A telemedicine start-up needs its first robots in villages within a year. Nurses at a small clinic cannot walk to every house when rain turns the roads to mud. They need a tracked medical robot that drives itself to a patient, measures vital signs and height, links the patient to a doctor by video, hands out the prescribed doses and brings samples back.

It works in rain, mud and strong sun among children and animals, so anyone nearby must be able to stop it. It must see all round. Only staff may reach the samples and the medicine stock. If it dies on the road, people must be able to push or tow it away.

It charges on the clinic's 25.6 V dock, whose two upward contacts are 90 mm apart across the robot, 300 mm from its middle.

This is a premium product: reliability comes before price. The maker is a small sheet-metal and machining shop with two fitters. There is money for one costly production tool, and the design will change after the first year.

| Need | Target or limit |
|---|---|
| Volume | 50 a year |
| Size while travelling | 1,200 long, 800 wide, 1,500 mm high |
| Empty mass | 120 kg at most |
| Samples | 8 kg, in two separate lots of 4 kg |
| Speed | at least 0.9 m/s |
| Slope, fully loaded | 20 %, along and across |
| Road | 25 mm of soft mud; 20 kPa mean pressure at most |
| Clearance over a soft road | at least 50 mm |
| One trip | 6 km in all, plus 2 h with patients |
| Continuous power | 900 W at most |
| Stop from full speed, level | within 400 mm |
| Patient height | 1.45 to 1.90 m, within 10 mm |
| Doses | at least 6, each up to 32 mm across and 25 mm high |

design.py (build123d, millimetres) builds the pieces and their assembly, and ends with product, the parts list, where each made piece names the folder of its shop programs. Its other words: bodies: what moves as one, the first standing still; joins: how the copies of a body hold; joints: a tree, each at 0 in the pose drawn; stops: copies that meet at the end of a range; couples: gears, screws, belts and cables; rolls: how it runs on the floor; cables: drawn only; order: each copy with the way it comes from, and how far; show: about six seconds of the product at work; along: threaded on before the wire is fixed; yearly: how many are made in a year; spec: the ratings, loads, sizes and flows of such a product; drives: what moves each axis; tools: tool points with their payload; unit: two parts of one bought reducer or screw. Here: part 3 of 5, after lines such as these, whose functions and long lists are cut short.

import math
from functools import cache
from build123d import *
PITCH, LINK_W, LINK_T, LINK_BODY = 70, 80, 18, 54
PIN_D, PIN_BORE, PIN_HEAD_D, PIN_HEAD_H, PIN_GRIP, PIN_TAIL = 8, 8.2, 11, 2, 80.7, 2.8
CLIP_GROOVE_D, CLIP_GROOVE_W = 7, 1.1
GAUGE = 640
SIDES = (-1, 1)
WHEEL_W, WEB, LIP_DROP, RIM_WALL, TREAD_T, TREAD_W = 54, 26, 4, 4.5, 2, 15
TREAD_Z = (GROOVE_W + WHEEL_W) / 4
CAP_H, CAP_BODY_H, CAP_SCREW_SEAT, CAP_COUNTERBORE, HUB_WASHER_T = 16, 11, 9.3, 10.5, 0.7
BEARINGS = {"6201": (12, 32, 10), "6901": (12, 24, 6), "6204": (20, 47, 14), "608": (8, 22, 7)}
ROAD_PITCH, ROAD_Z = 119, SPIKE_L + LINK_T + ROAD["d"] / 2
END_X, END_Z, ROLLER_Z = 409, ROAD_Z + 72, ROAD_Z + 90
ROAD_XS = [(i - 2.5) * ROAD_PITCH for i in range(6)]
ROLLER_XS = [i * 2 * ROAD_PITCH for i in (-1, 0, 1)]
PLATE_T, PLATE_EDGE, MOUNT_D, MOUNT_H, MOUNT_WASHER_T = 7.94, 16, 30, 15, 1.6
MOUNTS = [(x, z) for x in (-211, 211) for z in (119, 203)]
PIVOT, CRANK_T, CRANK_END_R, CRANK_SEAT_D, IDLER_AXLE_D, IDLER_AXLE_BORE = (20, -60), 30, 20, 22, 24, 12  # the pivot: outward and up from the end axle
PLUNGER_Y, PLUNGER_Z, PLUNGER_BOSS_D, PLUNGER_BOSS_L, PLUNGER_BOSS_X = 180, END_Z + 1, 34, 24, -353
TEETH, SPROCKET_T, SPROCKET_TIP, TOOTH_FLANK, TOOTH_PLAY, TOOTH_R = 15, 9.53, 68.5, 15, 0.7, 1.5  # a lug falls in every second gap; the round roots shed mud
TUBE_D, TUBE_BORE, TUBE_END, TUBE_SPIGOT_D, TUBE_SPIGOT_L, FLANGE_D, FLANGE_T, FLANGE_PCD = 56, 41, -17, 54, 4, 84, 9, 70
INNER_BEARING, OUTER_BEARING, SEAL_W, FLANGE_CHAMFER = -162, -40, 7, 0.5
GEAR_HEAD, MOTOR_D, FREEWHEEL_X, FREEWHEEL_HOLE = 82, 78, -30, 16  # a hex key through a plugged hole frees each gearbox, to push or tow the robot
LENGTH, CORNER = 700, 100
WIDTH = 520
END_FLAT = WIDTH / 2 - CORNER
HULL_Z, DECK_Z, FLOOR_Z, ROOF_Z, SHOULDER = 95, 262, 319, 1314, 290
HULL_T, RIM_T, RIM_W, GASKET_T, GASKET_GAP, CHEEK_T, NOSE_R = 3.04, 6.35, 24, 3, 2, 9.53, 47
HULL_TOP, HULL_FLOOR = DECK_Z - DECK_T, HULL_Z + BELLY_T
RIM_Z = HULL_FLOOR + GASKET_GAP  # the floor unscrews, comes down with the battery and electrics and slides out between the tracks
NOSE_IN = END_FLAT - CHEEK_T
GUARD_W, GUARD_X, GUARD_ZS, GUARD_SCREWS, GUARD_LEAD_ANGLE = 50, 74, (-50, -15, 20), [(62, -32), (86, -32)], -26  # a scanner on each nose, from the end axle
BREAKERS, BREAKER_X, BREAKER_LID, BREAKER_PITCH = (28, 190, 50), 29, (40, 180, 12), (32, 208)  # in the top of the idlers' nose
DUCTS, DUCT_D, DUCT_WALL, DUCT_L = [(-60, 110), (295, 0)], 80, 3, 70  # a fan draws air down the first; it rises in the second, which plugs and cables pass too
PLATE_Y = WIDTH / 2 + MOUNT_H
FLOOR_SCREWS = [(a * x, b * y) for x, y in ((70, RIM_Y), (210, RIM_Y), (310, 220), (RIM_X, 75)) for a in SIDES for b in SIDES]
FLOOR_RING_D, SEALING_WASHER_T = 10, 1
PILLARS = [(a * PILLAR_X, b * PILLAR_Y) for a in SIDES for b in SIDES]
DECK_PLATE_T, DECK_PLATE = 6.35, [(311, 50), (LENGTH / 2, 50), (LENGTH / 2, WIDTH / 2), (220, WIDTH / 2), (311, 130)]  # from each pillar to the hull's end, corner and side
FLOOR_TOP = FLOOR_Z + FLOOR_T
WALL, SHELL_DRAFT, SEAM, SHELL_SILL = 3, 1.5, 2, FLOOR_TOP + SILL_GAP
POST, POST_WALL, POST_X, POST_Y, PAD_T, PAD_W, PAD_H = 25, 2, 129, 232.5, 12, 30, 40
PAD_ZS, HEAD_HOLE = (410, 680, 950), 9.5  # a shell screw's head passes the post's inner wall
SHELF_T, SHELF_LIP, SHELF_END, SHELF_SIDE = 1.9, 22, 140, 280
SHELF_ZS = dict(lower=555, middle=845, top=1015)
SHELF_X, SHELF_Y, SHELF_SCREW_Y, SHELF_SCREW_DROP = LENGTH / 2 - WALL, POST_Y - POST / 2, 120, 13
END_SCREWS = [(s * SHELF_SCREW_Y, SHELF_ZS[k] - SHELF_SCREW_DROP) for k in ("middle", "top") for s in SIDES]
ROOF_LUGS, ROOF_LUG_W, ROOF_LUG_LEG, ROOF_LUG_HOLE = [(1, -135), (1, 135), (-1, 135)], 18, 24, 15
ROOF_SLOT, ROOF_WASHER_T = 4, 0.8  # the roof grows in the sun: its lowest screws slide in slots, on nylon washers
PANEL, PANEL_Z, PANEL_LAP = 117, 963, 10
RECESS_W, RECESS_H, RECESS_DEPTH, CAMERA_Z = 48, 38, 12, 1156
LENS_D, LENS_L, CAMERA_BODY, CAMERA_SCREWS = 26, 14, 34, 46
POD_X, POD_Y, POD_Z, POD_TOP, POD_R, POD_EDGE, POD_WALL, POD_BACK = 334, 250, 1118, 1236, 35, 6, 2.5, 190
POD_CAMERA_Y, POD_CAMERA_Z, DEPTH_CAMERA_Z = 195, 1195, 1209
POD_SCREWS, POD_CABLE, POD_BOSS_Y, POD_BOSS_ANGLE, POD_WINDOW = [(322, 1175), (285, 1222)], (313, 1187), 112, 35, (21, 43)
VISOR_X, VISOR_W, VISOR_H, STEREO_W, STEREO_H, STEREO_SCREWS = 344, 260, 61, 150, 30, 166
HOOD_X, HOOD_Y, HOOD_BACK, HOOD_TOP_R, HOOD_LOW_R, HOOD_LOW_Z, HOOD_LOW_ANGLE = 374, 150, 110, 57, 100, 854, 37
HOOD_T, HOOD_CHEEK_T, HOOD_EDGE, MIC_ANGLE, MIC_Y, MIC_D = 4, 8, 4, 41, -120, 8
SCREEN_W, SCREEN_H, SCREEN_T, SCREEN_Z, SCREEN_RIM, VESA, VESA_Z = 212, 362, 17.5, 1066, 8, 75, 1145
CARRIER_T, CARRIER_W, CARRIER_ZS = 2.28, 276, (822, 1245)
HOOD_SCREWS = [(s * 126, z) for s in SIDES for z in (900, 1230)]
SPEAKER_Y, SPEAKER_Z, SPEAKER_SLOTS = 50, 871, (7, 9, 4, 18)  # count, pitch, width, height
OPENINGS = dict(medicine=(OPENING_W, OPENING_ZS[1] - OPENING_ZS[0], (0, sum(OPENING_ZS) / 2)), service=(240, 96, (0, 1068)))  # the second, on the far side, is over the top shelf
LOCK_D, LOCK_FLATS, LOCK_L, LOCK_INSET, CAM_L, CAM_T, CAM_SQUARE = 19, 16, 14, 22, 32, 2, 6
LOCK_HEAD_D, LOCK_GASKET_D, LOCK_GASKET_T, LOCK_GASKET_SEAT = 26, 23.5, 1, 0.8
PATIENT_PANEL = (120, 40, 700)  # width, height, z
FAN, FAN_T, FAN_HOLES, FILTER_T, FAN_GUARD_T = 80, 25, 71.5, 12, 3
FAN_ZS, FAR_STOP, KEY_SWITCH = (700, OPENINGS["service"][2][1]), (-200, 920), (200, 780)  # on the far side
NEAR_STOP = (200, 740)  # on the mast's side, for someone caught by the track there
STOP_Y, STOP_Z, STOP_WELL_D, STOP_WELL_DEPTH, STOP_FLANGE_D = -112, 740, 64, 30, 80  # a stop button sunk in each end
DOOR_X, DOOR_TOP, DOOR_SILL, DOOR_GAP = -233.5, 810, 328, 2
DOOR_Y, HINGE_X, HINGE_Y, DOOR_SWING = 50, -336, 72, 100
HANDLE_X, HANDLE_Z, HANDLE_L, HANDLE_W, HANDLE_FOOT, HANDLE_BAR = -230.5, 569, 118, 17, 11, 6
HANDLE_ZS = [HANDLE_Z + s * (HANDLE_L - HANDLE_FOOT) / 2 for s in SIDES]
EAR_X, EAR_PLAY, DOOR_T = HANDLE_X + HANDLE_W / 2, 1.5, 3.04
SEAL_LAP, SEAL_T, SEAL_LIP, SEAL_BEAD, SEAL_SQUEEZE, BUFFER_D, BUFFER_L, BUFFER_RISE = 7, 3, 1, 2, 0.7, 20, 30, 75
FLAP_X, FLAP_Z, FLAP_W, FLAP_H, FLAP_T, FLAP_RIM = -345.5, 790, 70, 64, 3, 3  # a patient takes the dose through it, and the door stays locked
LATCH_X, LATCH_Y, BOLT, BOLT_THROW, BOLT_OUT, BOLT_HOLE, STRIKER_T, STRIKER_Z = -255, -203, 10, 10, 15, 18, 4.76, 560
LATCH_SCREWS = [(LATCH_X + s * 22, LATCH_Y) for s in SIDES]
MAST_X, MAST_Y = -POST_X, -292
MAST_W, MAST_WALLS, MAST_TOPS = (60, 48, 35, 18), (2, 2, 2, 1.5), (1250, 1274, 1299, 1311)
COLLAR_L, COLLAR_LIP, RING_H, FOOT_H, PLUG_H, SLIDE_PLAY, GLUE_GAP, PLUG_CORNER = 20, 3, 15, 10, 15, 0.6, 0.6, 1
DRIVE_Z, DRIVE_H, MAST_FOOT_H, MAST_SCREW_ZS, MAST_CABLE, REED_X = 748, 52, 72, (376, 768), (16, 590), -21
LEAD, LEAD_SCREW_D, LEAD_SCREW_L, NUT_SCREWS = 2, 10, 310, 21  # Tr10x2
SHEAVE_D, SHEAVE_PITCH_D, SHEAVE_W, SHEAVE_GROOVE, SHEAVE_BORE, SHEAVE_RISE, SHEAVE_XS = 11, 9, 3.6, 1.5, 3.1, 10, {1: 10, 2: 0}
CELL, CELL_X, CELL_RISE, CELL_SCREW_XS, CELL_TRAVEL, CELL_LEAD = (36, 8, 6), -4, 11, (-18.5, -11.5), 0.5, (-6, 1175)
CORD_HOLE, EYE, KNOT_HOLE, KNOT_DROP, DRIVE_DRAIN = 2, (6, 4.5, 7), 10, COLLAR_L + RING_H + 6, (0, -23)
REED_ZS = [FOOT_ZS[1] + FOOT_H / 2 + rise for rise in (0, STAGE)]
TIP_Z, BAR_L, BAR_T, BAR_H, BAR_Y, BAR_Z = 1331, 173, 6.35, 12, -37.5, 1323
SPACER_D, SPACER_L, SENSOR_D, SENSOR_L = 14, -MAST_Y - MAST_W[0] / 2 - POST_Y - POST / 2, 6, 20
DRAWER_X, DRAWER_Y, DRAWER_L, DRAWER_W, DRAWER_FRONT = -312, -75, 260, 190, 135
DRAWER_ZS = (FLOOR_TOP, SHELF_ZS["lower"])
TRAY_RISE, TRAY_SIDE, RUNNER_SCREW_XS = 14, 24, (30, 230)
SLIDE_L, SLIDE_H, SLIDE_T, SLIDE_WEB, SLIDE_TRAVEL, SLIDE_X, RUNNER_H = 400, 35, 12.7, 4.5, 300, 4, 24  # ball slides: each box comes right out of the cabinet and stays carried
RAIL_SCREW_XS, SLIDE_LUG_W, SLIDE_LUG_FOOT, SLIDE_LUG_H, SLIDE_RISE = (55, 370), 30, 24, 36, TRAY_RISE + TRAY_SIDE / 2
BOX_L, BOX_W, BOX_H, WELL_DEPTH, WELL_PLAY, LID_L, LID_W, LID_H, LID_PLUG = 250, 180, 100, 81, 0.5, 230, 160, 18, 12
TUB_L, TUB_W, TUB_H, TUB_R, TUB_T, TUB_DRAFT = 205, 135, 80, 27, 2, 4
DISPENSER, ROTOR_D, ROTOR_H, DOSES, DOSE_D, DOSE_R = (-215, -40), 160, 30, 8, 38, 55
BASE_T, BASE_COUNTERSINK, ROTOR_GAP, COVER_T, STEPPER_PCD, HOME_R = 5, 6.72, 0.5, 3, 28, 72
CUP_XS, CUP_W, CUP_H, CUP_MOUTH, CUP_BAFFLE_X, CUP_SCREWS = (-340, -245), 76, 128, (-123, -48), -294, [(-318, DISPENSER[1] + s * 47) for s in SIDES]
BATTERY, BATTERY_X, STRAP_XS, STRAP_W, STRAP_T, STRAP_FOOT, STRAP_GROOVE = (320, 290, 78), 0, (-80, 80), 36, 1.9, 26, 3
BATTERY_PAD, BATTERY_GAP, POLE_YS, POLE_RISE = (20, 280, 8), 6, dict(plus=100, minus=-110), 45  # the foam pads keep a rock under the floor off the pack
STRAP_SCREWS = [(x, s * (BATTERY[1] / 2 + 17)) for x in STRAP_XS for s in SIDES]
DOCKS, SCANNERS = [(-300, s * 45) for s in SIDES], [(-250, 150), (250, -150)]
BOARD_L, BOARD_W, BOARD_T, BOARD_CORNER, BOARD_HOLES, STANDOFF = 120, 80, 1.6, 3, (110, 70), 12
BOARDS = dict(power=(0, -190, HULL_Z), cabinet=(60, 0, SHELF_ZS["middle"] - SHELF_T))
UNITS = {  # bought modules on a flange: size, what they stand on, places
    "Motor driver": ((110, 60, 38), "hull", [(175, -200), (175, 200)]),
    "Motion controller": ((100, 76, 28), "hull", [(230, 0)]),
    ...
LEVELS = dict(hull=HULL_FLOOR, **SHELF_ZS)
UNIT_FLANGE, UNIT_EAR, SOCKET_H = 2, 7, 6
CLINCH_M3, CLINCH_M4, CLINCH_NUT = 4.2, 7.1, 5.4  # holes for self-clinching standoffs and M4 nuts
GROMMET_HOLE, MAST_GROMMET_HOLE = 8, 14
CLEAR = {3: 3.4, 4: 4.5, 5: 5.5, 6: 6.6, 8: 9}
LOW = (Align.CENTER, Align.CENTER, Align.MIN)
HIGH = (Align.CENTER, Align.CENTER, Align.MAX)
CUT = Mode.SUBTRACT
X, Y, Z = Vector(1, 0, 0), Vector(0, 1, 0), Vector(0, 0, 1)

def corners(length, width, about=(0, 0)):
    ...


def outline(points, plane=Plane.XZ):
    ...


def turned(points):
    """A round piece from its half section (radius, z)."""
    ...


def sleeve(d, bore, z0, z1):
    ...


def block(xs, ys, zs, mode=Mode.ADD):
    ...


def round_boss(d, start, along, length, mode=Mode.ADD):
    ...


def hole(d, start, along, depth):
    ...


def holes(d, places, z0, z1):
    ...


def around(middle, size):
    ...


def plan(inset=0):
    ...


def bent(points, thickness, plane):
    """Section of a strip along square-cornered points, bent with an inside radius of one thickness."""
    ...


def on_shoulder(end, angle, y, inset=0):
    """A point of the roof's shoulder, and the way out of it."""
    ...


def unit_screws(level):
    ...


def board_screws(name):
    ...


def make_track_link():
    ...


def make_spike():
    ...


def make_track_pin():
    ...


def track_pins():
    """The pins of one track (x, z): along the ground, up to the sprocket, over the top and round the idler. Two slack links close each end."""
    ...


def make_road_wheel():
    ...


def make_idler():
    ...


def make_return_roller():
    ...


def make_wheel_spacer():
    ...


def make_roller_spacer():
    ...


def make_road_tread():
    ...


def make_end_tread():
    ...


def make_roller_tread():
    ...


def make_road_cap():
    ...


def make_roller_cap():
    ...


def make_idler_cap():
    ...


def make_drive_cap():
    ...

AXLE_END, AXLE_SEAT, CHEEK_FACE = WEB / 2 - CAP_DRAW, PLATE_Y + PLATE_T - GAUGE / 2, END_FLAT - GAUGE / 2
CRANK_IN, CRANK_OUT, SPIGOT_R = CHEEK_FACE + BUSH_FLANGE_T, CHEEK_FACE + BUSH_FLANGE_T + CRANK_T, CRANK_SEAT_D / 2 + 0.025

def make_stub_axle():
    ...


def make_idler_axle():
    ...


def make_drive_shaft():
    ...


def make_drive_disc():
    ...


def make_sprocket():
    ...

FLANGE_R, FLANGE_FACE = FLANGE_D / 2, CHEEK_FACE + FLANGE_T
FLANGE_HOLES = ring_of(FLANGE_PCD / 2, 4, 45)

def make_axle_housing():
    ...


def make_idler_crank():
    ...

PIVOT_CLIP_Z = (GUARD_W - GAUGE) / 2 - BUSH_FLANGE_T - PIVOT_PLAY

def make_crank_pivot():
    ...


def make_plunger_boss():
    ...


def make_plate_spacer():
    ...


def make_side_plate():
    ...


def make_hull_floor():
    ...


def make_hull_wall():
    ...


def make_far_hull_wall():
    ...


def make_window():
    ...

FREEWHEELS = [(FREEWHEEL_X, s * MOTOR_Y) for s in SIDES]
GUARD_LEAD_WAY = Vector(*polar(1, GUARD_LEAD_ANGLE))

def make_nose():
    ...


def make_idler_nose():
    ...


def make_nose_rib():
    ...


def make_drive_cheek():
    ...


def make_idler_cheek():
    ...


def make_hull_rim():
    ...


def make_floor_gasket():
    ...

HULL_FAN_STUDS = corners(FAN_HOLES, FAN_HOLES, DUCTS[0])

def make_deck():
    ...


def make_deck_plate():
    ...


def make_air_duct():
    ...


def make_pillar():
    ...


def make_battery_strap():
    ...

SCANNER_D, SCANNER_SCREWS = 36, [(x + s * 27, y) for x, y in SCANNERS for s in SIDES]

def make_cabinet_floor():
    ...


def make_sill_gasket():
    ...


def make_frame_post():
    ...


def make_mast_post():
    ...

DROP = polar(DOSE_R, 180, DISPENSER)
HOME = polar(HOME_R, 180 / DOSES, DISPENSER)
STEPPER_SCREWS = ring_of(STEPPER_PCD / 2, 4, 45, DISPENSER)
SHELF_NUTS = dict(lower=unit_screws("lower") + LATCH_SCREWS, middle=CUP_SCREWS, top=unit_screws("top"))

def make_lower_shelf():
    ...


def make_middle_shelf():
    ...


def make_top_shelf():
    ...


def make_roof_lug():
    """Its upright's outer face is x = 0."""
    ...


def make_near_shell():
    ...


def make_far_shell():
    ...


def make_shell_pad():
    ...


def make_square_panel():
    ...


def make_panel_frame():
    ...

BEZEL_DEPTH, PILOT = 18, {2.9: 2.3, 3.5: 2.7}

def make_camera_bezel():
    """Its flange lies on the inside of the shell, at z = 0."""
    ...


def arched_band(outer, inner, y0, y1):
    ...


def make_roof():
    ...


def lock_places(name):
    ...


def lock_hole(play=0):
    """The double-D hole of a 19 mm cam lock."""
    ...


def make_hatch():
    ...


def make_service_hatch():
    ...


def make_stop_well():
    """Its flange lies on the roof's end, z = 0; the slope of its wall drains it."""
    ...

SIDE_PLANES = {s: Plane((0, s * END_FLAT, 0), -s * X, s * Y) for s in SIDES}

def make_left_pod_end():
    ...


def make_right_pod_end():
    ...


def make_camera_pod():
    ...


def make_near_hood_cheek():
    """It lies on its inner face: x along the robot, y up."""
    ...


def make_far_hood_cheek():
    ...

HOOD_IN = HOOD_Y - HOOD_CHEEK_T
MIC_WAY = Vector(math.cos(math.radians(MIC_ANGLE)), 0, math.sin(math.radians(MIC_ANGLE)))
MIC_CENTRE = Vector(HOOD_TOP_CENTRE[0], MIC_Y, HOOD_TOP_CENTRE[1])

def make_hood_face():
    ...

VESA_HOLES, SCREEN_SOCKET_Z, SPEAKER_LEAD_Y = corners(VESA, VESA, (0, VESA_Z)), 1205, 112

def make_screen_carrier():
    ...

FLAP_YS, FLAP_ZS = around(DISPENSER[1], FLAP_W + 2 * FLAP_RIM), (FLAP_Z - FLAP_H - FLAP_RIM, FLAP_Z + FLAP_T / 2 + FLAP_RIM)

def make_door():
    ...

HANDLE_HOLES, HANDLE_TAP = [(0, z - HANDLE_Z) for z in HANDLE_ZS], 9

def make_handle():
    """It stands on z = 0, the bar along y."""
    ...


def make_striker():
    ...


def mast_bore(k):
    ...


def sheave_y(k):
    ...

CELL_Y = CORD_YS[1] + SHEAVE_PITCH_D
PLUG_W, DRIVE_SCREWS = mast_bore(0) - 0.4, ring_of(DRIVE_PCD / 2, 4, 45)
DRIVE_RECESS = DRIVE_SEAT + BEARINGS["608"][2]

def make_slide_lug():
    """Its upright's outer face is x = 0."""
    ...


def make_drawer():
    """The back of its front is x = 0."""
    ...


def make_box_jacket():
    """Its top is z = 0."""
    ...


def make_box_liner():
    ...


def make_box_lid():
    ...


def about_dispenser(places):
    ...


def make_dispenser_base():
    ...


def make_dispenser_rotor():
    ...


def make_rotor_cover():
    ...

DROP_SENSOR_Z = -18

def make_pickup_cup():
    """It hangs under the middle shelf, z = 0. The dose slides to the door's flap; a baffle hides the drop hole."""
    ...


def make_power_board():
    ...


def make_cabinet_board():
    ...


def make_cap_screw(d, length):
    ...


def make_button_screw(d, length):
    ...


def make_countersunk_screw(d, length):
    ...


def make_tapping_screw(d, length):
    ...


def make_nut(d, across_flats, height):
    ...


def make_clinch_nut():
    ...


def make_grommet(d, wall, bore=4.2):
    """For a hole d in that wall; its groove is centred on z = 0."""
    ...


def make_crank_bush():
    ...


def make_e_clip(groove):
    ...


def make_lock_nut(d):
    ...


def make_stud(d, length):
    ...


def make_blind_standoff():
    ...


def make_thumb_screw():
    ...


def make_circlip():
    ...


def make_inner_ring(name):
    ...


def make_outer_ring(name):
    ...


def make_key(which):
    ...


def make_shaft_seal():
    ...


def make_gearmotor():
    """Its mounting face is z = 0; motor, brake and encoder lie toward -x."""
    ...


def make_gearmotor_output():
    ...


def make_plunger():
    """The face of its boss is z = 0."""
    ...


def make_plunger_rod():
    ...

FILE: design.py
def make_battery():
    with BuildPart() as pack:
        Box(*BATTERY, align=LOW)
        fillet(pack.edges().filter_by(Axis.Z), 8)
        for x in STRAP_XS:
            block(around(x - BATTERY_X, STRAP_W + 0.4), around(0, WIDTH), (BATTERY[2] - STRAP_GROOVE, BATTERY[2]), CUT)
        chamfer([e for e in pack.edges().filter_by(Axis.X) if abs(e.center().Z - BATTERY[2] + STRAP_GROOVE) < 0.1], 2)
        for y in POLE_YS.values():
            round_boss(16, (-BATTERY[0] / 2, y, POLE_RISE), -X, 8)
    return pack.part


def make_battery_pad():
    with BuildPart() as pad:
        Box(*BATTERY_PAD, align=LOW)
    return pad.part


def make_module(name):
    (length, width, height), _, _ = UNITS[name]
    with BuildPart() as unit:
        Box(length, width, height, align=LOW)
        fillet(unit.edges().filter_by(Axis.Z), 4)
        Box(length + 4 * UNIT_EAR, width - 10, UNIT_FLANGE, align=LOW)
        holes(CLEAR[4], [(s * (length / 2 + UNIT_EAR), 0) for s in SIDES], 0, UNIT_FLANGE)
        block(around(0, length - 14), around(0, 14), (height, height + SOCKET_H))
    return unit.part


def make_dock_contact():
    return turned([(0, -5), (13, -5), (16, 0), (8, 0), (8, 16), (3, 16), (3, 24), (0, 24)])


def make_guard_scanner():
    """About the end axle, like the nose; its head looks out over the ribs."""
    low, neck, top = GUARD_ZS
    with BuildPart() as unit:
        block(around(GUARD_X, GUARD_W), (low, neck), around(0, GUARD_W))
        round_boss(GUARD_W - 4, (GUARD_X, neck, 0), Y, top - neck)
        for s in SIDES:
            holes(4, GUARD_SCREWS, *sorted((s * GUARD_W / 2, s * (GUARD_W / 2 - 9))))
    return unit.part


def make_breaker_panel():
    with BuildPart() as unit:
        Box(*BREAKERS, align=HIGH)
        Box(BREAKER_PITCH[0] + 12, BREAKER_PITCH[1] + 12, UNIT_FLANGE, align=LOW)
        Box(*BREAKER_LID, align=LOW)
        holes(CLEAR[4], corners(*BREAKER_PITCH), 0, UNIT_FLANGE)
    return unit.part


def make_scanner():
    """It hangs through the floor, whose top is z = 0."""
    with BuildPart() as unit:
        Box(40, 40, 16, align=LOW)
        Box(66, 14, UNIT_FLANGE, align=LOW)
        Cylinder(SCANNER_D / 2, 20, align=HIGH)
        holes(CLEAR[4], [(s * 27, 0) for s in SIDES], 0, UNIT_FLANGE)
    return unit.part


def make_camera():
    """It looks along z; its flange bears on z = 0."""
    r = LENS_D / 2
    with BuildPart() as unit:
        Box(CAMERA_BODY, CAMERA_BODY, 12, align=HIGH)
        Box(CAMERA_SCREWS + 8, 10, 2, align=HIGH)
        revolve(outline([(0, 0), (r, 0), (r, LENS_L - 1), (r - 1, LENS_L), (r - 3, LENS_L), (r - 4, LENS_L - 2), (6, LENS_L - 2.5), (5, LENS_L - 1.5), (0, LENS_L - 0.8)]), Axis.Z)
        holes(3.2, [(s * CAMERA_SCREWS / 2, 0) for s in SIDES], -2, 0)
    return unit.part


def make_stereo_camera():
    with BuildPart() as unit:
        block(around(0, STEREO_W), around(0, STEREO_H), (-14, LENS_L))
        Box(STEREO_SCREWS + 8, 10, 2, align=HIGH)
        holes(3.2, [(s * STEREO_SCREWS / 2, 0) for s in SIDES], -2, 0)
        holes(20, [(s * 60, 0) for s in SIDES], LENS_L - 2, LENS_L)
    return unit.part


def make_screen():
    with BuildPart() as unit:
        block(around(0, SCREEN_W), around(SCREEN_Z, SCREEN_H), (0, SCREEN_T))
        holes(4, VESA_HOLES, 0, 8)
    return unit.part


def make_speaker():
    with BuildPart() as unit:
        Box(70, 26, 14, align=HIGH)
        with BuildSketch():
            SlotOverall(62, 20)
        extrude(amount=-2, mode=CUT)
    return unit.part


def make_patient_panel():
    width, height, _ = PATIENT_PANEL
    with BuildPart() as unit:
        Box(width + 12, height + 12, 2, align=LOW)
        Box(width - 0.4, height - 0.4, 20, align=HIGH)
        holes(16, [(k * 38, 0) for k in (-1, 0, 1)], -10, 2)
    return unit.part


def fan_frame(height):
    with BuildPart() as frame:
        with BuildSketch():
            RectangleRounded(FAN + 2, FAN + 2, 5)
            Circle(FAN / 2 - 3, mode=CUT)
        extrude(amount=height)
    return frame.part


def make_fan():
    with BuildPart() as unit:
        add(fan_frame(FAN_T))
        Cylinder(16, 22, align=LOW)
        with PolarLocations(0, 2, angular_range=180):
            Box(FAN - 2, 4, 3, align=LOW)
        holes(4.4, corners(FAN_HOLES, FAN_HOLES), 0, FAN_T)
    return unit.part


def make_fan_guard():
    with BuildPart() as unit:
        add(fan_frame(FAN_GUARD_T))
        with GridLocations(0, 8, 1, 9):
            Box(FAN - 2, 3, FAN_GUARD_T, align=LOW)
        holes(CLEAR[4], corners(FAN_HOLES, FAN_HOLES), 0, FAN_GUARD_T)
    return unit.part


def make_fan_filter():
    """Its louvres shed the rain toward -y."""
    with BuildPart() as unit:
        add(fan_frame(FILTER_T))
        with Locations(*[Pos(0, 8.5 * k, FILTER_T / 2) * Rot(45, 0, 0) for k in range(-4, 5)]):
            Box(FAN - 2, 1.5, FILTER_T + 3)
        holes(CLEAR[4], corners(FAN_HOLES, FAN_HOLES), 0, FILTER_T)
    return unit.part


def make_stop_button():
    return turned([(0, -34), (11, -34), (11, 0), (15, 0), (15, 8), (10, 8), (10, 16), (20, 16), (20, 24), (12, 29), (0, 30)])


def make_key_switch():
    with BuildPart() as unit:
        revolve(outline([(0, -34), (11, -34), (11, 0), (15, 0), (14, 7), (0, 7)]), Axis.Z)
        block((-1, 1), (-4, 4), (0, 7), CUT)
    return unit.part


def make_seam_seal(side):
    """A lap profile: its web fills the seam, its lip lies under the roof."""
    with BuildPart() as seal:
        add(arched_band(0, WALL + 2, *sorted((side * END_FLAT, side * (END_FLAT - SEAM)))))
        add(arched_band(WALL - SEAL_SQUEEZE, WALL + 2, *sorted((side * END_FLAT, side * (END_FLAT - 14)))))
        if side < 0:
            block((-LENGTH, 0), around(0, WIDTH), (0, DOOR_TOP + SEAL_LAP + 0.5), CUT)
    return seal.part


def make_door_seal():
    """Its foot is stuck behind the edges of the doorway; the door presses on a bead and bends the thin lip."""
    def band(outer, inner):
        with BuildSketch(Plane.XY.offset(SHELL_SILL)) as sketch:
            add(plan(outer))
            add(plan(inner), mode=CUT)
        return sketch.sketch

    def doorway(lap):
        return (-LENGTH, DOOR_X - lap), (-WIDTH, DOOR_Y - lap), (DOOR_SILL + lap - DOOR_GAP, DOOR_TOP - lap)

    with BuildPart() as bead:
        extrude(band(DOOR_T - SEAL_SQUEEZE, WALL), DOOR_TOP)
        block(*doorway(SEAL_LAP - SEAL_BEAD), Mode.INTERSECT)
    with BuildPart() as seal:
        extrude(band(WALL + SEAL_LIP, WALL + SEAL_T), DOOR_TOP)
        block(*doorway(0), CUT)
        extrude(band(WALL, WALL + SEAL_LIP), DOOR_TOP)
        add(bead.part)
        block((-LENGTH, DOOR_X + 2 * SEAL_LAP), (-WIDTH, DOOR_Y + SEAL_LAP), (0, DOOR_TOP + SEAL_LAP), Mode.INTERSECT)
        block(*doorway(SEAL_LAP), CUT)
        for z in HANDLE_ZS:
            block((-LENGTH, HANDLE_X + 5), (-WIDTH, -END_FLAT), around(z, 10), CUT)
    return seal.part


def make_hatch_seal(name):
    """On a hatch's back, it presses on the edge of the opening."""
    width, height, (_, z) = OPENINGS[name]
    with BuildPart() as seal:
        with BuildSketch(Pos(0, z)):
            RectangleRounded(width + 2 * SEAL_SQUEEZE, height + 2 * SEAL_SQUEEZE, 2)
            Rectangle(width - 10, height - 10, mode=CUT)
        extrude(amount=-WALL)
    return seal.part


def make_hatch_lock():
    """Its head bears on z = 0."""
    with BuildPart() as lock:
        revolve(outline([(0, 0), (LOCK_HEAD_D / 2, 0), (LOCK_HEAD_D / 2, 1.5), (9, 4), (0, 4)]), Axis.Z)
        add(sleeve(LOCK_GASKET_D + 1, LOCK_D, 0, LOCK_GASKET_SEAT), mode=CUT)
        extrude(lock_hole(), -LOCK_L)
        block(around(0, CAM_SQUARE), around(0, CAM_SQUARE), (0.2 - LOCK_L - CAM_T, 0))
        holes(4, [(0, 0)], -LOCK_L - CAM_T, 7 - LOCK_L)
        block((-0.8, 0.8), (-4, 4), (1, 4), CUT)
    return lock.part


def make_lock_cam():
    """Cranked, so that its tip bears on the skin behind the hatch."""
    low, high = -LOCK_L - CAM_T / 2, -2 * WALL - CAM_T / 2
    with BuildPart() as cam:
        extrude(bent([(-8, low), (16, low), (16, high), (CAM_L, high)], CAM_T, Plane.XZ), 7, both=True)
        Box(CAM_SQUARE + 0.1, CAM_SQUARE + 0.1, 4 * LOCK_L, mode=CUT)
    return cam.part

def make_flap_frame():
    """About the flap's hinge. The leaf shuts on its rim, and opens until it meets the ledge."""
    w, t, face = FLAP_W / 2, FLAP_T / 2, -LENGTH / 2 - FLAP_X
    low, high = (z - FLAP_Z for z in FLAP_ZS)
    with BuildPart() as frame:
        block((face - 2, face), around(0, FLAP_W + 2 * FLAP_RIM + 6), (low - 3, high + 3))
        block((face, 4.5), around(0, FLAP_W + 2 * FLAP_RIM - 0.2), (low + 0.1, high - 0.1))
        block((-t, 4.5), around(0, FLAP_W + 0.6), (-FLAP_H - 0.5, t), CUT)
        block((face - 2, 0), around(0, FLAP_W - 2 * FLAP_RIM), (FLAP_RIM - FLAP_H, -FLAP_RIM), CUT)
        hole(2.1, (0, -w - 2, 0), Y, FLAP_W + 4)
    return frame.part


def make_flap():
    with BuildPart() as leaf:
        Box(FLAP_T, FLAP_W, FLAP_H, align=HIGH)
        round_boss(FLAP_T, (0, -FLAP_W / 2, 0), Y, FLAP_W)
        round_boss(2, (0, -FLAP_W / 2 - 1.8, 0), Y, FLAP_W + 3.6)
    return leaf.part


def make_release_knob():
    return turned([(0, -14), (3, -14), (3, 0), (6, 0), (6, 3), (2.5, 3), (2.5, 12), (9, 14), (9, 19), (0, 20)])


RUNNER_T, RUNNER_TAB, SLIDE_END = SLIDE_T - SLIDE_WEB - 0.2, 10, SLIDE_L - 5


def make_slide_rail():
    """The side of the drawer is z = 0. The ends of its groove stop the runner."""
    with BuildPart() as rail:
        block((0, SLIDE_L), around(0, SLIDE_H), (1, SLIDE_T))
        block((0, SLIDE_L), around(0, RUNNER_H + 0.2), (0, SLIDE_T - SLIDE_WEB), CUT)
        block((SLIDE_END - RUNNER_TAB - SLIDE_TRAVEL, SLIDE_END), (5, 11), (0, SLIDE_T - 2), CUT)
        holes(4, [(x, 0) for x in RAIL_SCREW_XS], 0, SLIDE_T)
    return rail.part


def make_slide_runner():
    with BuildPart() as runner:
        block((0, SLIDE_END), around(0, RUNNER_H), (0, RUNNER_T))
        block((SLIDE_END - RUNNER_TAB, SLIDE_END), (5.2, 10.8), (0, SLIDE_T - 2.2))
        holes(4, [(x, 0) for x in RUNNER_SCREW_XS], 0, RUNNER_T)
    return runner.part


def make_load_cell():
    with BuildPart() as cell:
        block(around(CELL_X, CELL[0]), around(0, CELL[1]), (0, CELL[2]))
        for x in (-2, 2):
            hole(4.6, (x, -CELL[1] / 2, CELL[2] / 2), Y, CELL[1])
        holes(3.2, [(x, 0) for x in CELL_SCREW_XS], 0, CELL[2])
        holes(CORD_HOLE, [(SHEAVE_XS[1], 0)], 0, CELL[2])
    return cell.part


def make_latch():
    """It hangs under the shelf, z = 0; the slots let it be set to the striker."""
    with BuildPart() as unit:
        Box(26, 24, 50, align=HIGH)
        Box(60, 20, UNIT_FLANGE, align=HIGH)
        Box(BOLT + 0.2, BOLT + 0.2, 20 + BOLT_THROW, align=HIGH, mode=CUT)
        with BuildSketch():
            with Locations(*[(x - LATCH_X, 0) for x, _ in LATCH_SCREWS]):
                SlotCenterToCenter(3, CLEAR[4])
        extrude(amount=-UNIT_FLANGE, mode=CUT)
    return unit.part


def make_latch_bolt():
    w = BOLT / 2
    with BuildPart() as bolt:
        extrude(outline([(-w, -20), (w, -20), (w, BOLT_OUT), (w - 1, BOLT_OUT), (-w, BOLT_OUT - BOLT_THROW)]), w, both=True)
    return bolt.part


def make_mast_motor():
    with BuildPart() as unit:
        revolve(outline([(0, -117), (16, -117), (16, -99), (18, -99), (18, -42), (21, -42), (21, 0), (10.95, 0), (10.95, 2), (4.1, 2), (4.1, -12), (0, -12)]), Axis.Z)
        holes(4, DRIVE_SCREWS, -8, 0)
    return unit.part


def make_mast_motor_shaft():
    with BuildPart() as shaft:
        round_boss(7.98, (0, 0, -11.8), Z, 29.8)
        block((3.5, 5), (-4, 4), (6, 18), CUT)
    return shaft.part


def make_lead_screw():
    with BuildPart() as rod:
        round_boss(8, (0, 0, 19), Z, DRIVE_RECESS)
        round_boss(LEAD_SCREW_D, (0, 0, DRIVE_RECESS), Z, LEAD_SCREW_L)
        block((3.5, 5), (-4, 4), (19, 32), CUT)
    return rod.part


def make_lead_nut():
    r = LEAD_SCREW_D / 2 + 0.05
    with BuildPart() as nut:
        revolve(outline([(r, -4), (14, -4), (14, 0), (7, 0), (7, 20), (r, 20)]), Axis.Z)
        holes(3.2, [(s * NUT_SCREWS / 2, 0) for s in SIDES], -4, 0)
    return nut.part


STEPPER_BACK = Vector(61, -12, -23)


def make_stepper():
    """The worm's motor lies along +x."""
    with BuildPart() as unit:
        Box(42, 42, 44, align=HIGH)
        Cylinder(11, 1.8, align=LOW)
        block((0, STEPPER_BACK.X), around(STEPPER_BACK.Y, 42), around(STEPPER_BACK.Z, 42))
        holes(12.2, [(0, 0)], -10, 1.8)
        holes(3, about_dispenser(STEPPER_SCREWS), -8, 0)
    return unit.part


ROTOR_Z = SHELF_T + BASE_T + ROTOR_GAP


def make_stepper_shaft():
    top = ROTOR_Z + ROTOR_H - 1
    with BuildPart() as shaft:
        revolve(outline([(0, -9.8), (6, -9.8), (6, ROTOR_Z), (3.98, ROTOR_Z), (3.98, top), (0, top)]), Axis.Z)
        block((0, 5.2), around(0, 2.96), (ROTOR_Z + 2, ROTOR_Z + 18))
        holes(4, [(0, 0)], top - 11, top)
    return shaft.part


# ======== Places
def facing(at, way, x_dir=None):
    return Plane(at, x_dir=x_dir, z_dir=way).location


def outboard(side, x, z, y=GAUGE / 2, x_dir=Z):
    return facing((x, side * y, z), side * Y, x_dir)


def up(z):
    return Pos(0, 0, z)


def standing(places, z):
    return [Pos(x, y, z) for x, y in places]


def each(places, *within):
    return [place * inner for place in places for inner in within]


def copied(piece, places):
    return [place * piece for place in places]


def both_faces(z):
    return up(z), FLIP * up(z)


FLIP, HALF_TURN, HOME_PLACE = Rot(180, 0, 0), Rot(0, 0, 180), Location()
BOTH_WAYS = [HOME_PLACE, HALF_TURN]
ROADS = [outboard(s, x, ROAD_Z) for s in SIDES for x in ROAD_XS]
ROLLERS = [outboard(s, x, ROLLER_Z) for s in SIDES for x in ROLLER_XS]
IDLERS = [outboard(s, -END_X, END_Z) for s in SIDES]
DRIVES = [outboard(s, END_X, END_Z) for s in SIDES]
TREADS = both_faces(TREAD_Z)
HUBS = each(ROADS + ROLLERS + IDLERS + DRIVES, up(WEB / 2 + CAP_SCREW_SEAT))
NOSES = each(BOTH_WAYS, outboard(-1, END_X, END_Z, 0, X))
PIVOTS = [outboard(s, -END_X - PIVOT[0], END_Z + PIVOT[1]) for s in SIDES]
CRANKS = [outboard(s, -END_X, END_Z, GAUGE / 2 + CRANK_IN, (-PIVOT[0], 0, PIVOT[1])) for s in SIDES]
PLUNGERS = [facing((PLUNGER_BOSS_X, s * PLUNGER_Y, PLUNGER_Z), -X, Z) for s in SIDES]
BREAKER_PANEL = Pos(BREAKER_X - END_X, 0, END_Z + NOSE_R)
PINS = track_pins()
LINKS = [facing((a[0], s * GAUGE / 2, a[1]), (a[1] - b[1], 0, b[0] - a[0]), (b[0] - a[0], 0, b[1] - a[1])) for s in SIDES for a, b in zip(PINS, PINS[1:] + PINS[:1])]
PIN_HEADS = [outboard(s, x, z, (GAUGE + LINK_W) / 2, -Z) for s in SIDES for x, z in PINS]
MOUNT_FEET = [outboard(s, x, z, WIDTH / 2) for s in SIDES for x, z in MOUNTS]
POST_PADS = [outboard(s, x, z, POST_Y + POST / 2, X) for s in SIDES for x in (-POST_X, POST_X) for z in PAD_ZS]
MAST = Pos(MAST_X, MAST_Y)
MAST_DRIVE, BAR_PIVOT = MAST * up(DRIVE_Z), Vector(MAST_X, MAST_Y + BAR_Y, BAR_Z)
SHEAVES = [facing((MAST_X + x, MAST_Y + sheave_y(k), MAST_TOPS[k] + SHEAVE_RISE), X) for k, x in SHEAVE_XS.items()]
HINGE = Pos(HINGE_X, HINGE_Y, FLOOR_TOP)
HANDLE = facing((HANDLE_X, -WIDTH / 2, HANDLE_Z), -Y, X)
LATCH = Pos(LATCH_X, LATCH_Y, SHELF_ZS["lower"] - SHELF_T)
DRAWERS = [Pos(DRAWER_X, DRAWER_Y, z + TRAY_RISE) for z in DRAWER_ZS]
SLIDES = each(DRAWERS, *[facing((SLIDE_X, s * DRAWER_W / 2, TRAY_SIDE / 2), s * Y, X) for s in SIDES])
SLIDE_LUGS = each(DRAWERS, *[facing((SLIDE_X + x, s * (DRAWER_W / 2 + SLIDE_T + SHELF_T), -TRAY_RISE), Z, s * Y) for s in SIDES for x in RAIL_SCREW_XS])
FLAP = Pos(FLAP_X, DISPENSER[1], FLAP_Z)
LOAD_CELL = MAST * Pos(0, CELL_Y, MAST_TOPS[0] + CELL_RISE)
BOXES = each(DRAWERS, Pos(DRAWER_L / 2, 0, SHELF_T + BOX_H))
STEPPER = Pos(*DISPENSER, SHELF_ZS["middle"] - SHELF_T)
BEZELS = [outboard(s, 0, CAMERA_Z, WIDTH / 2 - WALL, X) for s in SIDES]
POD_CAMERAS = {end: [facing((end * (POD_X - LENS_L), s * POD_CAMERA_Y, POD_CAMERA_Z), end * X, Y) for s in SIDES] for end in SIDES}
COLOUR_CAMERAS = each(BEZELS, up(-BEZEL_DEPTH)) + POD_CAMERAS[1]
DEPTH_CAMERA, STEREO = facing((LENS_L - POD_X, 0, DEPTH_CAMERA_Z), -X, Y), facing((LENS_L - VISOR_X, 0, CAMERA_Z), -X, Y)
CARRIER = facing((LENGTH / 2, 0, 0), X, Y)
HATCHES = dict(medicine=facing((-LENGTH / 2, 0, 0), -X, -Y), service=outboard(1, 0, 0, WIDTH / 2, -X))
LOCKS = [place * Pos(*at, WALL) * turn for name, place in HATCHES.items() for at, turn in zip(lock_places(name), BOTH_WAYS[::-1])]
FILTERS = [outboard(1, 0, z, y, -X) for z, y in zip(FAN_ZS, (WIDTH / 2, WIDTH / 2 + WALL))]
FANS = each(FILTERS, FLIP * up(WALL)) + [Pos(*DUCTS[0], HULL_TOP) * FLIP]
STOP_WELLS = [facing((end * LENGTH / 2, end * STOP_Y, STOP_Z), end * X) for end in SIDES]
BUTTONS = each(STOP_WELLS, up(-STOP_WELL_DEPTH)) + [outboard(1, x, z, WIDTH / 2) for x, z in (FAR_STOP, KEY_SWITCH)] + [outboard(-1, *NEAR_STOP, WIDTH / 2)]
ROOF_FEET = [facing((end * LENGTH / 2, y, FLOOR_TOP + ROOF_LUG_HOLE), end * X) for end, y in ROOF_LUGS]


def screws_of(spacing):
    return [Pos(s * spacing / 2, 0, -2) * FLIP for s in SIDES]


def module(name):
    _, level, places = UNITS[name]
    return copied(make_module(name), standing(places, LEVELS[level]))


if __name__ == "__main__":
    assembly = Compound(children=[
        # Hull
        up(HULL_TOP) * make_deck(),  # Deck-1
        *copied(make_deck_plate(), each(BOTH_WAYS, up(HULL_TOP - DECK_PLATE_T), up(HULL_TOP) * FLIP)),  # Deck plate
        up(RIM_Z) * make_hull_wall(),  # Hull wall-1
        up(RIM_Z) * make_far_hull_wall(),  # Far hull wall-1
        up(RIM_Z) * make_hull_rim(),  # Hull rim-1
        NOSES[0] * make_nose(),  # Nose-1
        NOSES[1] * make_idler_nose(),  # Idler nose-1
        *copied(make_drive_cheek(), [outboard(s, END_X, END_Z, NOSE_IN, X) for s in SIDES]),  # Drive cheek
        *copied(make_idler_cheek(), each(NOSES[1:], up(-END_FLAT), up(NOSE_IN))),  # Idler cheek
        *copied(make_nose_rib(), each(NOSES, up(-GUARD_W / 2 - CHEEK_T), up(GUARD_W / 2))),  # Nose rib
        *copied(make_guard_scanner(), NOSES),  # Guard scanner
        *copied(make_cap_screw(4, 16), each(each(NOSES, *[Pos(*at) for at in GUARD_SCREWS]), *both_faces(GUARD_W / 2 + CHEEK_T))),  # Guard scanner screw
        *copied(make_grommet(GROMMET_HOLE, HULL_T), each(NOSES, facing(GUARD_LEAD_WAY * (NOSE_R - HULL_T / 2), GUARD_LEAD_WAY))),  # Nose grommet
        *copied(make_grommet(FREEWHEEL_HOLE, HULL_T, 0), [Pos(END_X + x, y, END_Z + NOSE_R - HULL_T / 2) for x, y in FREEWHEELS]),  # Freewheel plug
        BREAKER_PANEL * make_breaker_panel(),  # Breaker panel-1
        *copied(make_clinch_nut(), each(each([BREAKER_PANEL], *standing(corners(*BREAKER_PITCH), -HULL_T)), FLIP)),  # Breaker nut
        *copied(make_button_screw(4, 10), each([BREAKER_PANEL], *standing(corners(*BREAKER_PITCH), UNIT_FLANGE))),  # Breaker screw
        *copied(make_stud(4, 38), each(standing(HULL_FAN_STUDS, DECK_Z), FLIP)),  # Fan stud
        # Drives
        *copied(make_gearmotor(), [outboard(s, END_X, END_Z, NOSE_IN, X) for s in SIDES]),  # Gearmotor
        *copied(make_gearmotor_output(), each(DRIVES, up(CHEEK_FACE - CHEEK_T))),  # Gearmotor output
        *copied(make_axle_housing(), DRIVES),  # Axle housing
        *copied(make_cap_screw(6, 30), each(DRIVES, *standing(FLANGE_HOLES, FLANGE_FACE))),  # Housing screw
        *copied(make_inner_ring("6204"), each(DRIVES, up(INNER_BEARING), up(OUTER_BEARING))),  # Drive bearing inner
        *copied(make_outer_ring("6204"), each(DRIVES, up(INNER_BEARING), up(OUTER_BEARING))),  # Drive bearing outer
        *copied(make_shaft_seal(), each(DRIVES, up(TUBE_END - 1 - SEAL_W))),  # Shaft seal
        *copied(make_drive_shaft(), DRIVES),  # Drive shaft
        *copied(make_circlip(), each(DRIVES, up(INNER_BEARING - 1.2))),  # Circlip
        *copied(make_key("gear"), DRIVES),  # Gear key
        *copied(make_key("wheel"), DRIVES),  # Wheel key
        *copied(make_drive_disc(), each(DRIVES, FLIP, HOME_PLACE)),  # Drive disc
        *copied(make_sprocket(), each(DRIVES, up(-SPROCKET_T / 2))),  # Sprocket
        *copied(make_drive_cap(), each(DRIVES, up(WEB / 2))),  # Drive cap
        # Idlers and tensioners
        *copied(make_idler_crank(), CRANKS),  # Idler crank
        *copied(make_crank_pivot(), PIVOTS),  # Crank pivot
        *copied(make_crank_bush(), each(PIVOTS, up(CHEEK_FACE), up((GUARD_W - GAUGE) / 2) * FLIP)),  # Crank bush
        *copied(make_circlip(), each(PIVOTS, up(PIVOT_CLIP_Z - 1.2))),  # Pivot circlip
        *copied(make_idler_axle(), IDLERS),  # Idler axle
        *copied(make_plunger_boss(), PLUNGERS),  # Plunger boss
        *copied(make_plunger(), PLUNGERS),  # Plunger
        *copied(make_plunger_rod(), PLUNGERS),  # Plunger rod
        *copied(make_idler(), IDLERS),  # Idler
        *copied(make_end_tread(), each(IDLERS + DRIVES, *TREADS)),  # End tread
        *copied(make_idler_cap(), each(IDLERS, up(WEB / 2))),  # Idler cap
        # Side plates with road wheels and return rollers
        *copied(make_plate_spacer(), MOUNT_FEET),  # Plate spacer
        *copied(sleeve(16, 8.4, 0, MOUNT_WASHER_T), each(MOUNT_FEET, FLIP * up(HULL_T))),  # Hull washer
        *copied(make_lock_nut(8), each(MOUNT_FEET, FLIP * up(HULL_T + MOUNT_WASHER_T))),  # Hull nut
        *copied(make_cap_screw(8, 40), each(MOUNT_FEET, up(MOUNT_H + PLATE_T))),  # Plate screw
        *copied(make_side_plate(), [outboard(s, 0, 0, PLATE_Y, -s * X) for s in SIDES]),  # Side plate
        *copied(make_stub_axle(), ROADS + ROLLERS),  # Stub axle
        *copied(make_nut(10, 16, 8.4), each(ROADS + ROLLERS, up(AXLE_SEAT - PLATE_T) * FLIP)),  # Axle nut
        *copied(make_road_wheel(), ROADS),  # Road wheel
        *copied(make_road_tread(), each(ROADS, *TREADS)),  # Road tread
        *copied(make_road_cap(), each(ROADS, up(WEB / 2))),  # Road cap
        *copied(make_inner_ring("6201"), each(ROADS + IDLERS, *both_faces(WEB / 2 - BEARINGS["6201"][2]))),  # Wheel bearing inner
        *copied(make_outer_ring("6201"), each(ROADS + IDLERS, *both_faces(WEB / 2 - BEARINGS["6201"][2]))),  # Wheel bearing outer
        *copied(make_wheel_spacer(), ROADS + IDLERS),  # Wheel spacer
        *copied(make_return_roller(), ROLLERS),  # Return roller
        *copied(make_roller_tread(), each(ROLLERS, *TREADS)),  # Roller tread
        *copied(make_roller_cap(), each(ROLLERS, up(WEB / 2))),  # Roller cap
        *copied(make_inner_ring("6901"), each(ROLLERS, *both_faces(WEB / 2 - BEARINGS["6901"][2]))),  # Roller bearing inner
        *copied(make_outer_ring("6901"), each(ROLLERS, *both_faces(WEB / 2 - BEARINGS["6901"][2]))),  # Roller bearing outer
        *copied(make_roller_spacer(), ROLLERS),  # Roller spacer
        *copied(sleeve(10, 6.4, 0, HUB_WASHER_T), HUBS),  # Hub washer
        *copied(make_cap_screw(6, 20), each(HUBS, up(HUB_WASHER_T))),  # Hub screw
        # Tracks
        *copied(make_track_link(), LINKS),  # Track link
        *copied(make_spike(), each(LINKS, Pos(PITCH / 2, 0, -LINK_T / 2) * FLIP)),  # Spike
        *copied(make_track_pin(), PIN_HEADS),  # Track pin
        *copied(make_e_clip(CLIP_GROOVE_D), each(PIN_HEADS, up(0.1 - PIN_GRIP - CLIP_GROOVE_W))),  # Track clip
        # The hull's floor and what it carries
        up(HULL_Z) * make_hull_floor(),  # Hull floor-1
        up(HULL_FLOOR) * make_floor_gasket(),  # Floor gasket-1
        *copied(sleeve(FLOOR_RING_D, 5.3, 0, GASKET_GAP), standing(FLOOR_SCREWS, HULL_FLOOR)),  # Floor ring
        *copied(sleeve(FLOOR_RING_D, 5.1, 0, SEALING_WASHER_T), standing(FLOOR_SCREWS, HULL_Z - SEALING_WASHER_T)),  # Floor washer
        *copied(make_button_screw(5, 16), each(standing(FLOOR_SCREWS, HULL_Z - SEALING_WASHER_T), FLIP)),  # Floor screw
        *copied(make_dock_contact(), standing(DOCKS, HULL_Z)),  # Dock contact
        *copied(make_nut(16, 24, 8), standing(DOCKS, HULL_FLOOR)),  # Dock nut
        *copied(make_battery_pad(), [Pos(x, 0, HULL_FLOOR) for x in STRAP_XS]),  # Battery pad
        Pos(BATTERY_X, 0, HULL_FLOOR + BATTERY_GAP) * make_battery(),  # Battery-1
        *copied(make_battery_strap(), [Pos(x, 0, HULL_FLOOR) for x in STRAP_XS]),  # Battery strap
        *copied(make_stud(5, 15), standing(STRAP_SCREWS, HULL_Z)),  # Strap stud
        *copied(make_lock_nut(5), standing(STRAP_SCREWS, HULL_FLOOR + STRAP_T)),  # Strap nut
        *module("Motor driver"),  # Motor driver
        *module("Motion controller"),  # Motion controller
        *module("Minus bar"),  # Minus bar
        *module("Isolator"),  # Isolator
        *module("Contactor"),  # Contactor
        *module("Safety relay"),  # Safety relay
        *copied(make_stud(4, 15), standing(unit_screws("hull"), HULL_Z)),  # Module stud
        *copied(make_lock_nut(4), standing(unit_screws("hull"), HULL_FLOOR + UNIT_FLANGE)),  # Module nut
        *copied(make_blind_standoff(), standing(board_screws("power"), HULL_Z)),  # Floor standoff
        *copied(make_cap_screw(3, 8), [p for name, at in BOARDS.items() for p in standing(board_screws(name), at[2] + STANDOFF + BOARD_T)]),  # Board screw
        Pos(*BOARDS["power"]) * up(STANDOFF) * make_power_board(),  # Power board-1
        # Scanner window
        *copied(make_pillar(), standing(PILLARS, DECK_Z)),  # Pillar
        *copied(make_nut(12, 18, 10.8), standing(PILLARS, FLOOR_TOP) + each(standing(PILLARS, HULL_TOP - DECK_PLATE_T), FLIP)),  # Pillar nut
        *copied(make_window(), each(BOTH_WAYS, up(DECK_Z))),  # Window
        *copied(make_air_duct(), standing(DUCTS, DECK_Z)),  # Air duct
        *copied(make_scanner(), standing(SCANNERS, FLOOR_TOP)),  # Scanner
        *copied(make_cap_screw(4, 6), standing(SCANNER_SCREWS, FLOOR_TOP + UNIT_FLANGE)),  # Scanner screw
        # Frame and what it carries
        up(FLOOR_Z) * make_cabinet_floor(),  # Cabinet floor-1
        *copied(make_sill_gasket(), each(BOTH_WAYS, up(FLOOR_TOP))),  # Sill gasket
        Pos(-POST_X, -POST_Y, FLOOR_TOP) * make_mast_post(),  # Mast post-1
        *copied(make_frame_post(), [Pos(x, y, FLOOR_TOP) * BOTH_WAYS[y > 0] for x, y in corners(2 * POST_X, 2 * POST_Y)[1:]]),  # Frame post
        up(SHELF_ZS["lower"]) * make_lower_shelf(),  # Lower shelf-1
        up(SHELF_ZS["middle"]) * make_middle_shelf(),  # Middle shelf-1
        up(SHELF_ZS["top"]) * make_top_shelf(),  # Top shelf-1
        *copied(make_roof_lug(), [facing((end * SHELF_X, y, FLOOR_TOP), Z, end * X) for end, y in ROOF_LUGS]),  # Roof lug
        *copied(make_clinch_nut(), [Pos(*at, z) if at in LATCH_SCREWS + CUP_SCREWS else Pos(*at, z - SHELF_T) * FLIP for level, z in SHELF_ZS.items() for at in SHELF_NUTS[level]]),  # Shelf nut
        *copied(make_clinch_nut(), [facing((end * (SHELF_X - SHELF_T), y, z), -end * X) for end in SIDES for y, z in END_SCREWS]),  # Lip nut
        *copied(make_clinch_nut(), [facing((end * (SHELF_X - SHELF_T), y, FLOOR_TOP + ROOF_LUG_HOLE), -end * X) for end, y in ROOF_LUGS]),  # Lug nut
        *copied(sleeve(CLINCH_M3, 3, 0, STANDOFF), standing(board_screws("cabinet"), BOARDS["cabinet"][2])),  # Board standoff
        Pos(*BOARDS["cabinet"]) * up(STANDOFF) * make_cabinet_board(),  # Cabinet board-1
        *module("Vital signs module"),  # Vital signs module
        *module("Medical interface"),  # Medical interface
        *module("Computer"),  # Computer
        *module("Radio"),  # Radio
        *module("Amplifier"),  # Amplifier
        *module("Satellite antenna"),  # Satellite antenna
        *copied(make_cap_screw(4, 6), [p for level in ("lower", "top") for p in standing(unit_screws(level), LEVELS[level] + UNIT_FLANGE)]),  # Module screw
        # Dispenser
        STEPPER * make_stepper(),  # Stepper-1
        STEPPER * make_stepper_shaft(),  # Stepper shaft-1
        STEPPER * up(SHELF_T) * make_dispenser_base(),  # Dispenser base-1
        *copied(make_countersunk_screw(3, 12), standing(STEPPER_SCREWS, SHELF_ZS["middle"] + BASE_T)),  # Stepper screw
        STEPPER * up(ROTOR_Z) * make_dispenser_rotor(),  # Dispenser rotor-1
        STEPPER * up(ROTOR_Z + ROTOR_H) * make_rotor_cover(),  # Rotor cover-1
        STEPPER * up(ROTOR_Z + ROTOR_H + COVER_T) * make_thumb_screw(),  # Rotor screw-1
        up(SHELF_ZS["middle"] - SHELF_T) * make_pickup_cup(),  # Pickup cup-1
        *copied(make_cap_screw(4, 8), each(standing(CUP_SCREWS, SHELF_ZS["middle"] - SHELF_T - 4), FLIP)),  # Cup screw
        *copied(sleeve(6, 0, 0, 3), [Pos(*HOME, SHELF_ZS["middle"] + BASE_T + ROTOR_GAP + 0.2), MAST * facing((REED_X, (mast_bore(0) - SLIDE_PLAY) / 2 - 0.2, REED_ZS[0]), -Y)]),  # Magnet
        *copied(sleeve(SENSOR_D, 0, 0, SENSOR_L), [Pos(*HOME, SHELF_ZS["middle"] + BASE_T - SENSOR_L), *[MAST * facing((REED_X, mast_bore(0) / 2, z), Y) for z in REED_ZS]]),  # Reed switch
        facing((DROP[0], DISPENSER[1] - CUP_W / 2 + 2, SHELF_ZS["middle"] - SHELF_T + DROP_SENSOR_Z), -Y) * sleeve(SENSOR_D, 0, 0, SENSOR_L),  # Drop sensor-1
        # Sample drawers
        *copied(make_slide_lug(), SLIDE_LUGS),  # Slide lug
        *copied(make_slide_rail(), SLIDES),  # Drawer rail
        *copied(make_slide_runner(), SLIDES),  # Drawer runner
        *copied(make_button_screw(4, 6), each(SLIDES, *[Pos(x, 0, SLIDE_T + SHELF_T) for x in RAIL_SCREW_XS])),  # Rail screw
        *copied(make_button_screw(4, 6), each(SLIDES, *[Pos(x, 0, -SHELF_T) * FLIP for x in RUNNER_SCREW_XS])),  # Runner screw
        *copied(make_drawer(), DRAWERS),  # Drawer
        *copied(make_box_jacket(), BOXES),  # Box jacket
        *copied(make_box_liner(), each(BOXES, up(TUB_T) * FLIP)),  # Box liner
        *copied(make_box_lid(), each(BOXES, up(TUB_T))),  # Box lid
        # Shells
        SIDE_PLANES[-1].location * make_near_shell(),  # Near shell-1
        SIDE_PLANES[1].location * make_far_shell(),  # Far shell-1
        *copied(make_shell_pad(), POST_PADS),  # Shell pad
        *copied(make_cap_screw(5, 12), each(POST_PADS, FLIP * up(POST_WALL))),  # Shell screw
        outboard(-1, 0, PANEL_Z, WIDTH / 2 - WALL) * make_square_panel(),  # Square panel-1
        outboard(-1, 0, PANEL_Z, WIDTH / 2 - 2 * WALL) * make_panel_frame(),  # Panel frame-1
        *copied(make_camera_bezel(), BEZELS),  # Camera bezel
        *copied(make_fan(), FANS),  # Fan
        *copied(make_fan_filter(), FILTERS),  # Fan filter
        *copied(make_fan_guard(), each(FANS, up(FAN_T))),  # Fan guard
        *copied(make_lock_nut(4), each(FANS, *standing(corners(FAN_HOLES, FAN_HOLES), FAN_T + FAN_GUARD_T))),  # Fan nut
        *copied(make_cap_screw(4, 50), each(FILTERS, *standing(corners(FAN_HOLES, FAN_HOLES), FILTER_T))),  # Fan screw
        *copied(make_stop_well(), STOP_WELLS),  # Stop well
        *copied(make_stop_button(), BUTTONS[:3] + BUTTONS[4:]),  # Stop button
        BUTTONS[3] * make_key_switch(),  # Key switch-1
        *copied(make_nut(22, 27, 6), each(BUTTONS, FLIP * up(WALL))),  # Button nut
        HOME_PLACE * make_seam_seal(-1),  # Near seam seal-1
        HOME_PLACE * make_seam_seal(1),  # Far seam seal-1
        HOME_PLACE * make_roof(),  # Roof-1

        *copied(sleeve(9, 4.3, 0, ROOF_WASHER_T), ROOF_FEET),  # Roof washer
        *copied(make_button_screw(4, 10), each(ROOF_FEET, up(ROOF_WASHER_T))),  # Roof screw
        HATCHES["medicine"] * make_hatch(),  # Hatch-1
        HATCHES["medicine"] * make_hatch_seal("medicine"),  # Hatch seal-1
        HATCHES["service"] * make_service_hatch(),  # Service hatch-1
        HATCHES["service"] * make_hatch_seal("service"),  # Service seal-1
        *copied(make_hatch_lock(), LOCKS),  # Hatch lock
        *copied(sleeve(LOCK_GASKET_D, LOCK_D + 0.5, LOCK_GASKET_SEAT - LOCK_GASKET_T, LOCK_GASKET_SEAT), LOCKS),  # Lock gasket
        *copied(make_nut(LOCK_D, 22, 4), each(LOCKS, FLIP * up(WALL))),  # Lock nut
        *copied(make_lock_cam(), LOCKS),  # Lock cam
        *copied(make_button_screw(4, 6), each(LOCKS, FLIP * up(LOCK_L + CAM_T))),  # Cam screw
        *copied(make_button_screw(4, 10), [facing((x, y, z), x * X) for x in (-LENGTH / 2, LENGTH / 2 + CARRIER_T) for y, z in END_SCREWS]),  # End screw
        CARRIER * Pos(0, PATIENT_PANEL[2]) * make_patient_panel(),  # Patient panel-1
        # Pods and screen hood
        HALF_TURN * make_camera_pod(),  # Camera pod-1
        *copied(make_left_pod_end(), BOTH_WAYS),  # Left pod end
        *copied(make_right_pod_end(), BOTH_WAYS),  # Right pod end
        *copied(make_tapping_screw(3.5, 16), [facing((end * x, s * y, z), -s * Y) for end, y in ((-1, HOOD_Y - WALL), (1, HOOD_IN)) for s in SIDES for x, z in POD_SCREWS]),  # Pod end screw
        *copied(make_tapping_screw(3.5, 16), [facing(*on_shoulder(-1, POD_BOSS_ANGLE, s * POD_BOSS_Y, WALL)) * FLIP for s in SIDES]),  # Pod screw
        *copied(make_camera(), COLOUR_CAMERAS),  # Colour camera
        *copied(make_camera(), POD_CAMERAS[-1]),  # Monochrome camera
        DEPTH_CAMERA * make_camera(),  # Depth camera-1
        STEREO * make_stereo_camera(),  # Stereo camera-1
        *copied(make_tapping_screw(2.9, 9.5), each([*COLOUR_CAMERAS, *POD_CAMERAS[-1], DEPTH_CAMERA], *screws_of(CAMERA_SCREWS)) + each([STEREO], *screws_of(STEREO_SCREWS))),  # Camera screw
        CARRIER * make_screen_carrier(),  # Screen carrier-1
        *copied(sleeve(CLINCH_M4, 4, 0, HOOD_X - HOOD_T - LENGTH / 2), each([CARRIER], *standing(HOOD_SCREWS, 0))),  # Hood standoff
        *copied(make_grommet(GROMMET_HOLE, CARRIER_T), [CARRIER * Pos(s * SPEAKER_LEAD_Y, SCREEN_SOCKET_Z, CARRIER_T / 2) for s in SIDES]),  # Lead grommet
        CARRIER * up(CARRIER_T) * make_screen(),  # Screen-1
        *copied(make_button_screw(4, 8), each(each([CARRIER], *standing(VESA_HOLES, 0)), FLIP)),  # Screen screw
        HOME_PLACE * make_hood_face(),  # Hood face-1
        outboard(-1, 0, 0, HOOD_IN, X) * make_near_hood_cheek(),  # Near hood cheek-1
        outboard(1, 0, 0, HOOD_IN, -X) * make_far_hood_cheek(),  # Far hood cheek-1
        *copied(make_button_screw(4, 12), [facing((HOOD_X, y, z), X) for y, z in HOOD_SCREWS]),  # Hood screw
        *copied(make_speaker(), [facing((HOOD_X - HOOD_T, s * SPEAKER_Y, SPEAKER_Z), X, Y) for s in SIDES]),  # Speaker
        facing(MIC_CENTRE + MIC_WAY * HOOD_TOP_R, MIC_WAY) * sleeve(MIC_D, 0, -11, 5),  # Microphone-1
        # Door
        HOME_PLACE * make_door(),  # Door-1
        HOME_PLACE * make_door_seal(),  # Door seal-1
        HANDLE * make_handle(),  # Handle-1
        up(STRIKER_Z) * make_striker(),  # Striker-1
        FLAP * make_flap_frame(),  # Flap frame-1
        FLAP * make_flap(),  # Flap-1
        *copied(make_button_screw(4, 10), each(each([HANDLE], *standing(HANDLE_HOLES, -DOOR_T)), FLIP)),  # Handle screw
        *copied(sleeve(BUFFER_D, 0, 0, BUFFER_L), [facing((DOOR_T - LENGTH / 2, DRAWER_Y, z + BUFFER_RISE), X) for z in DRAWER_ZS]),  # Drawer buffer
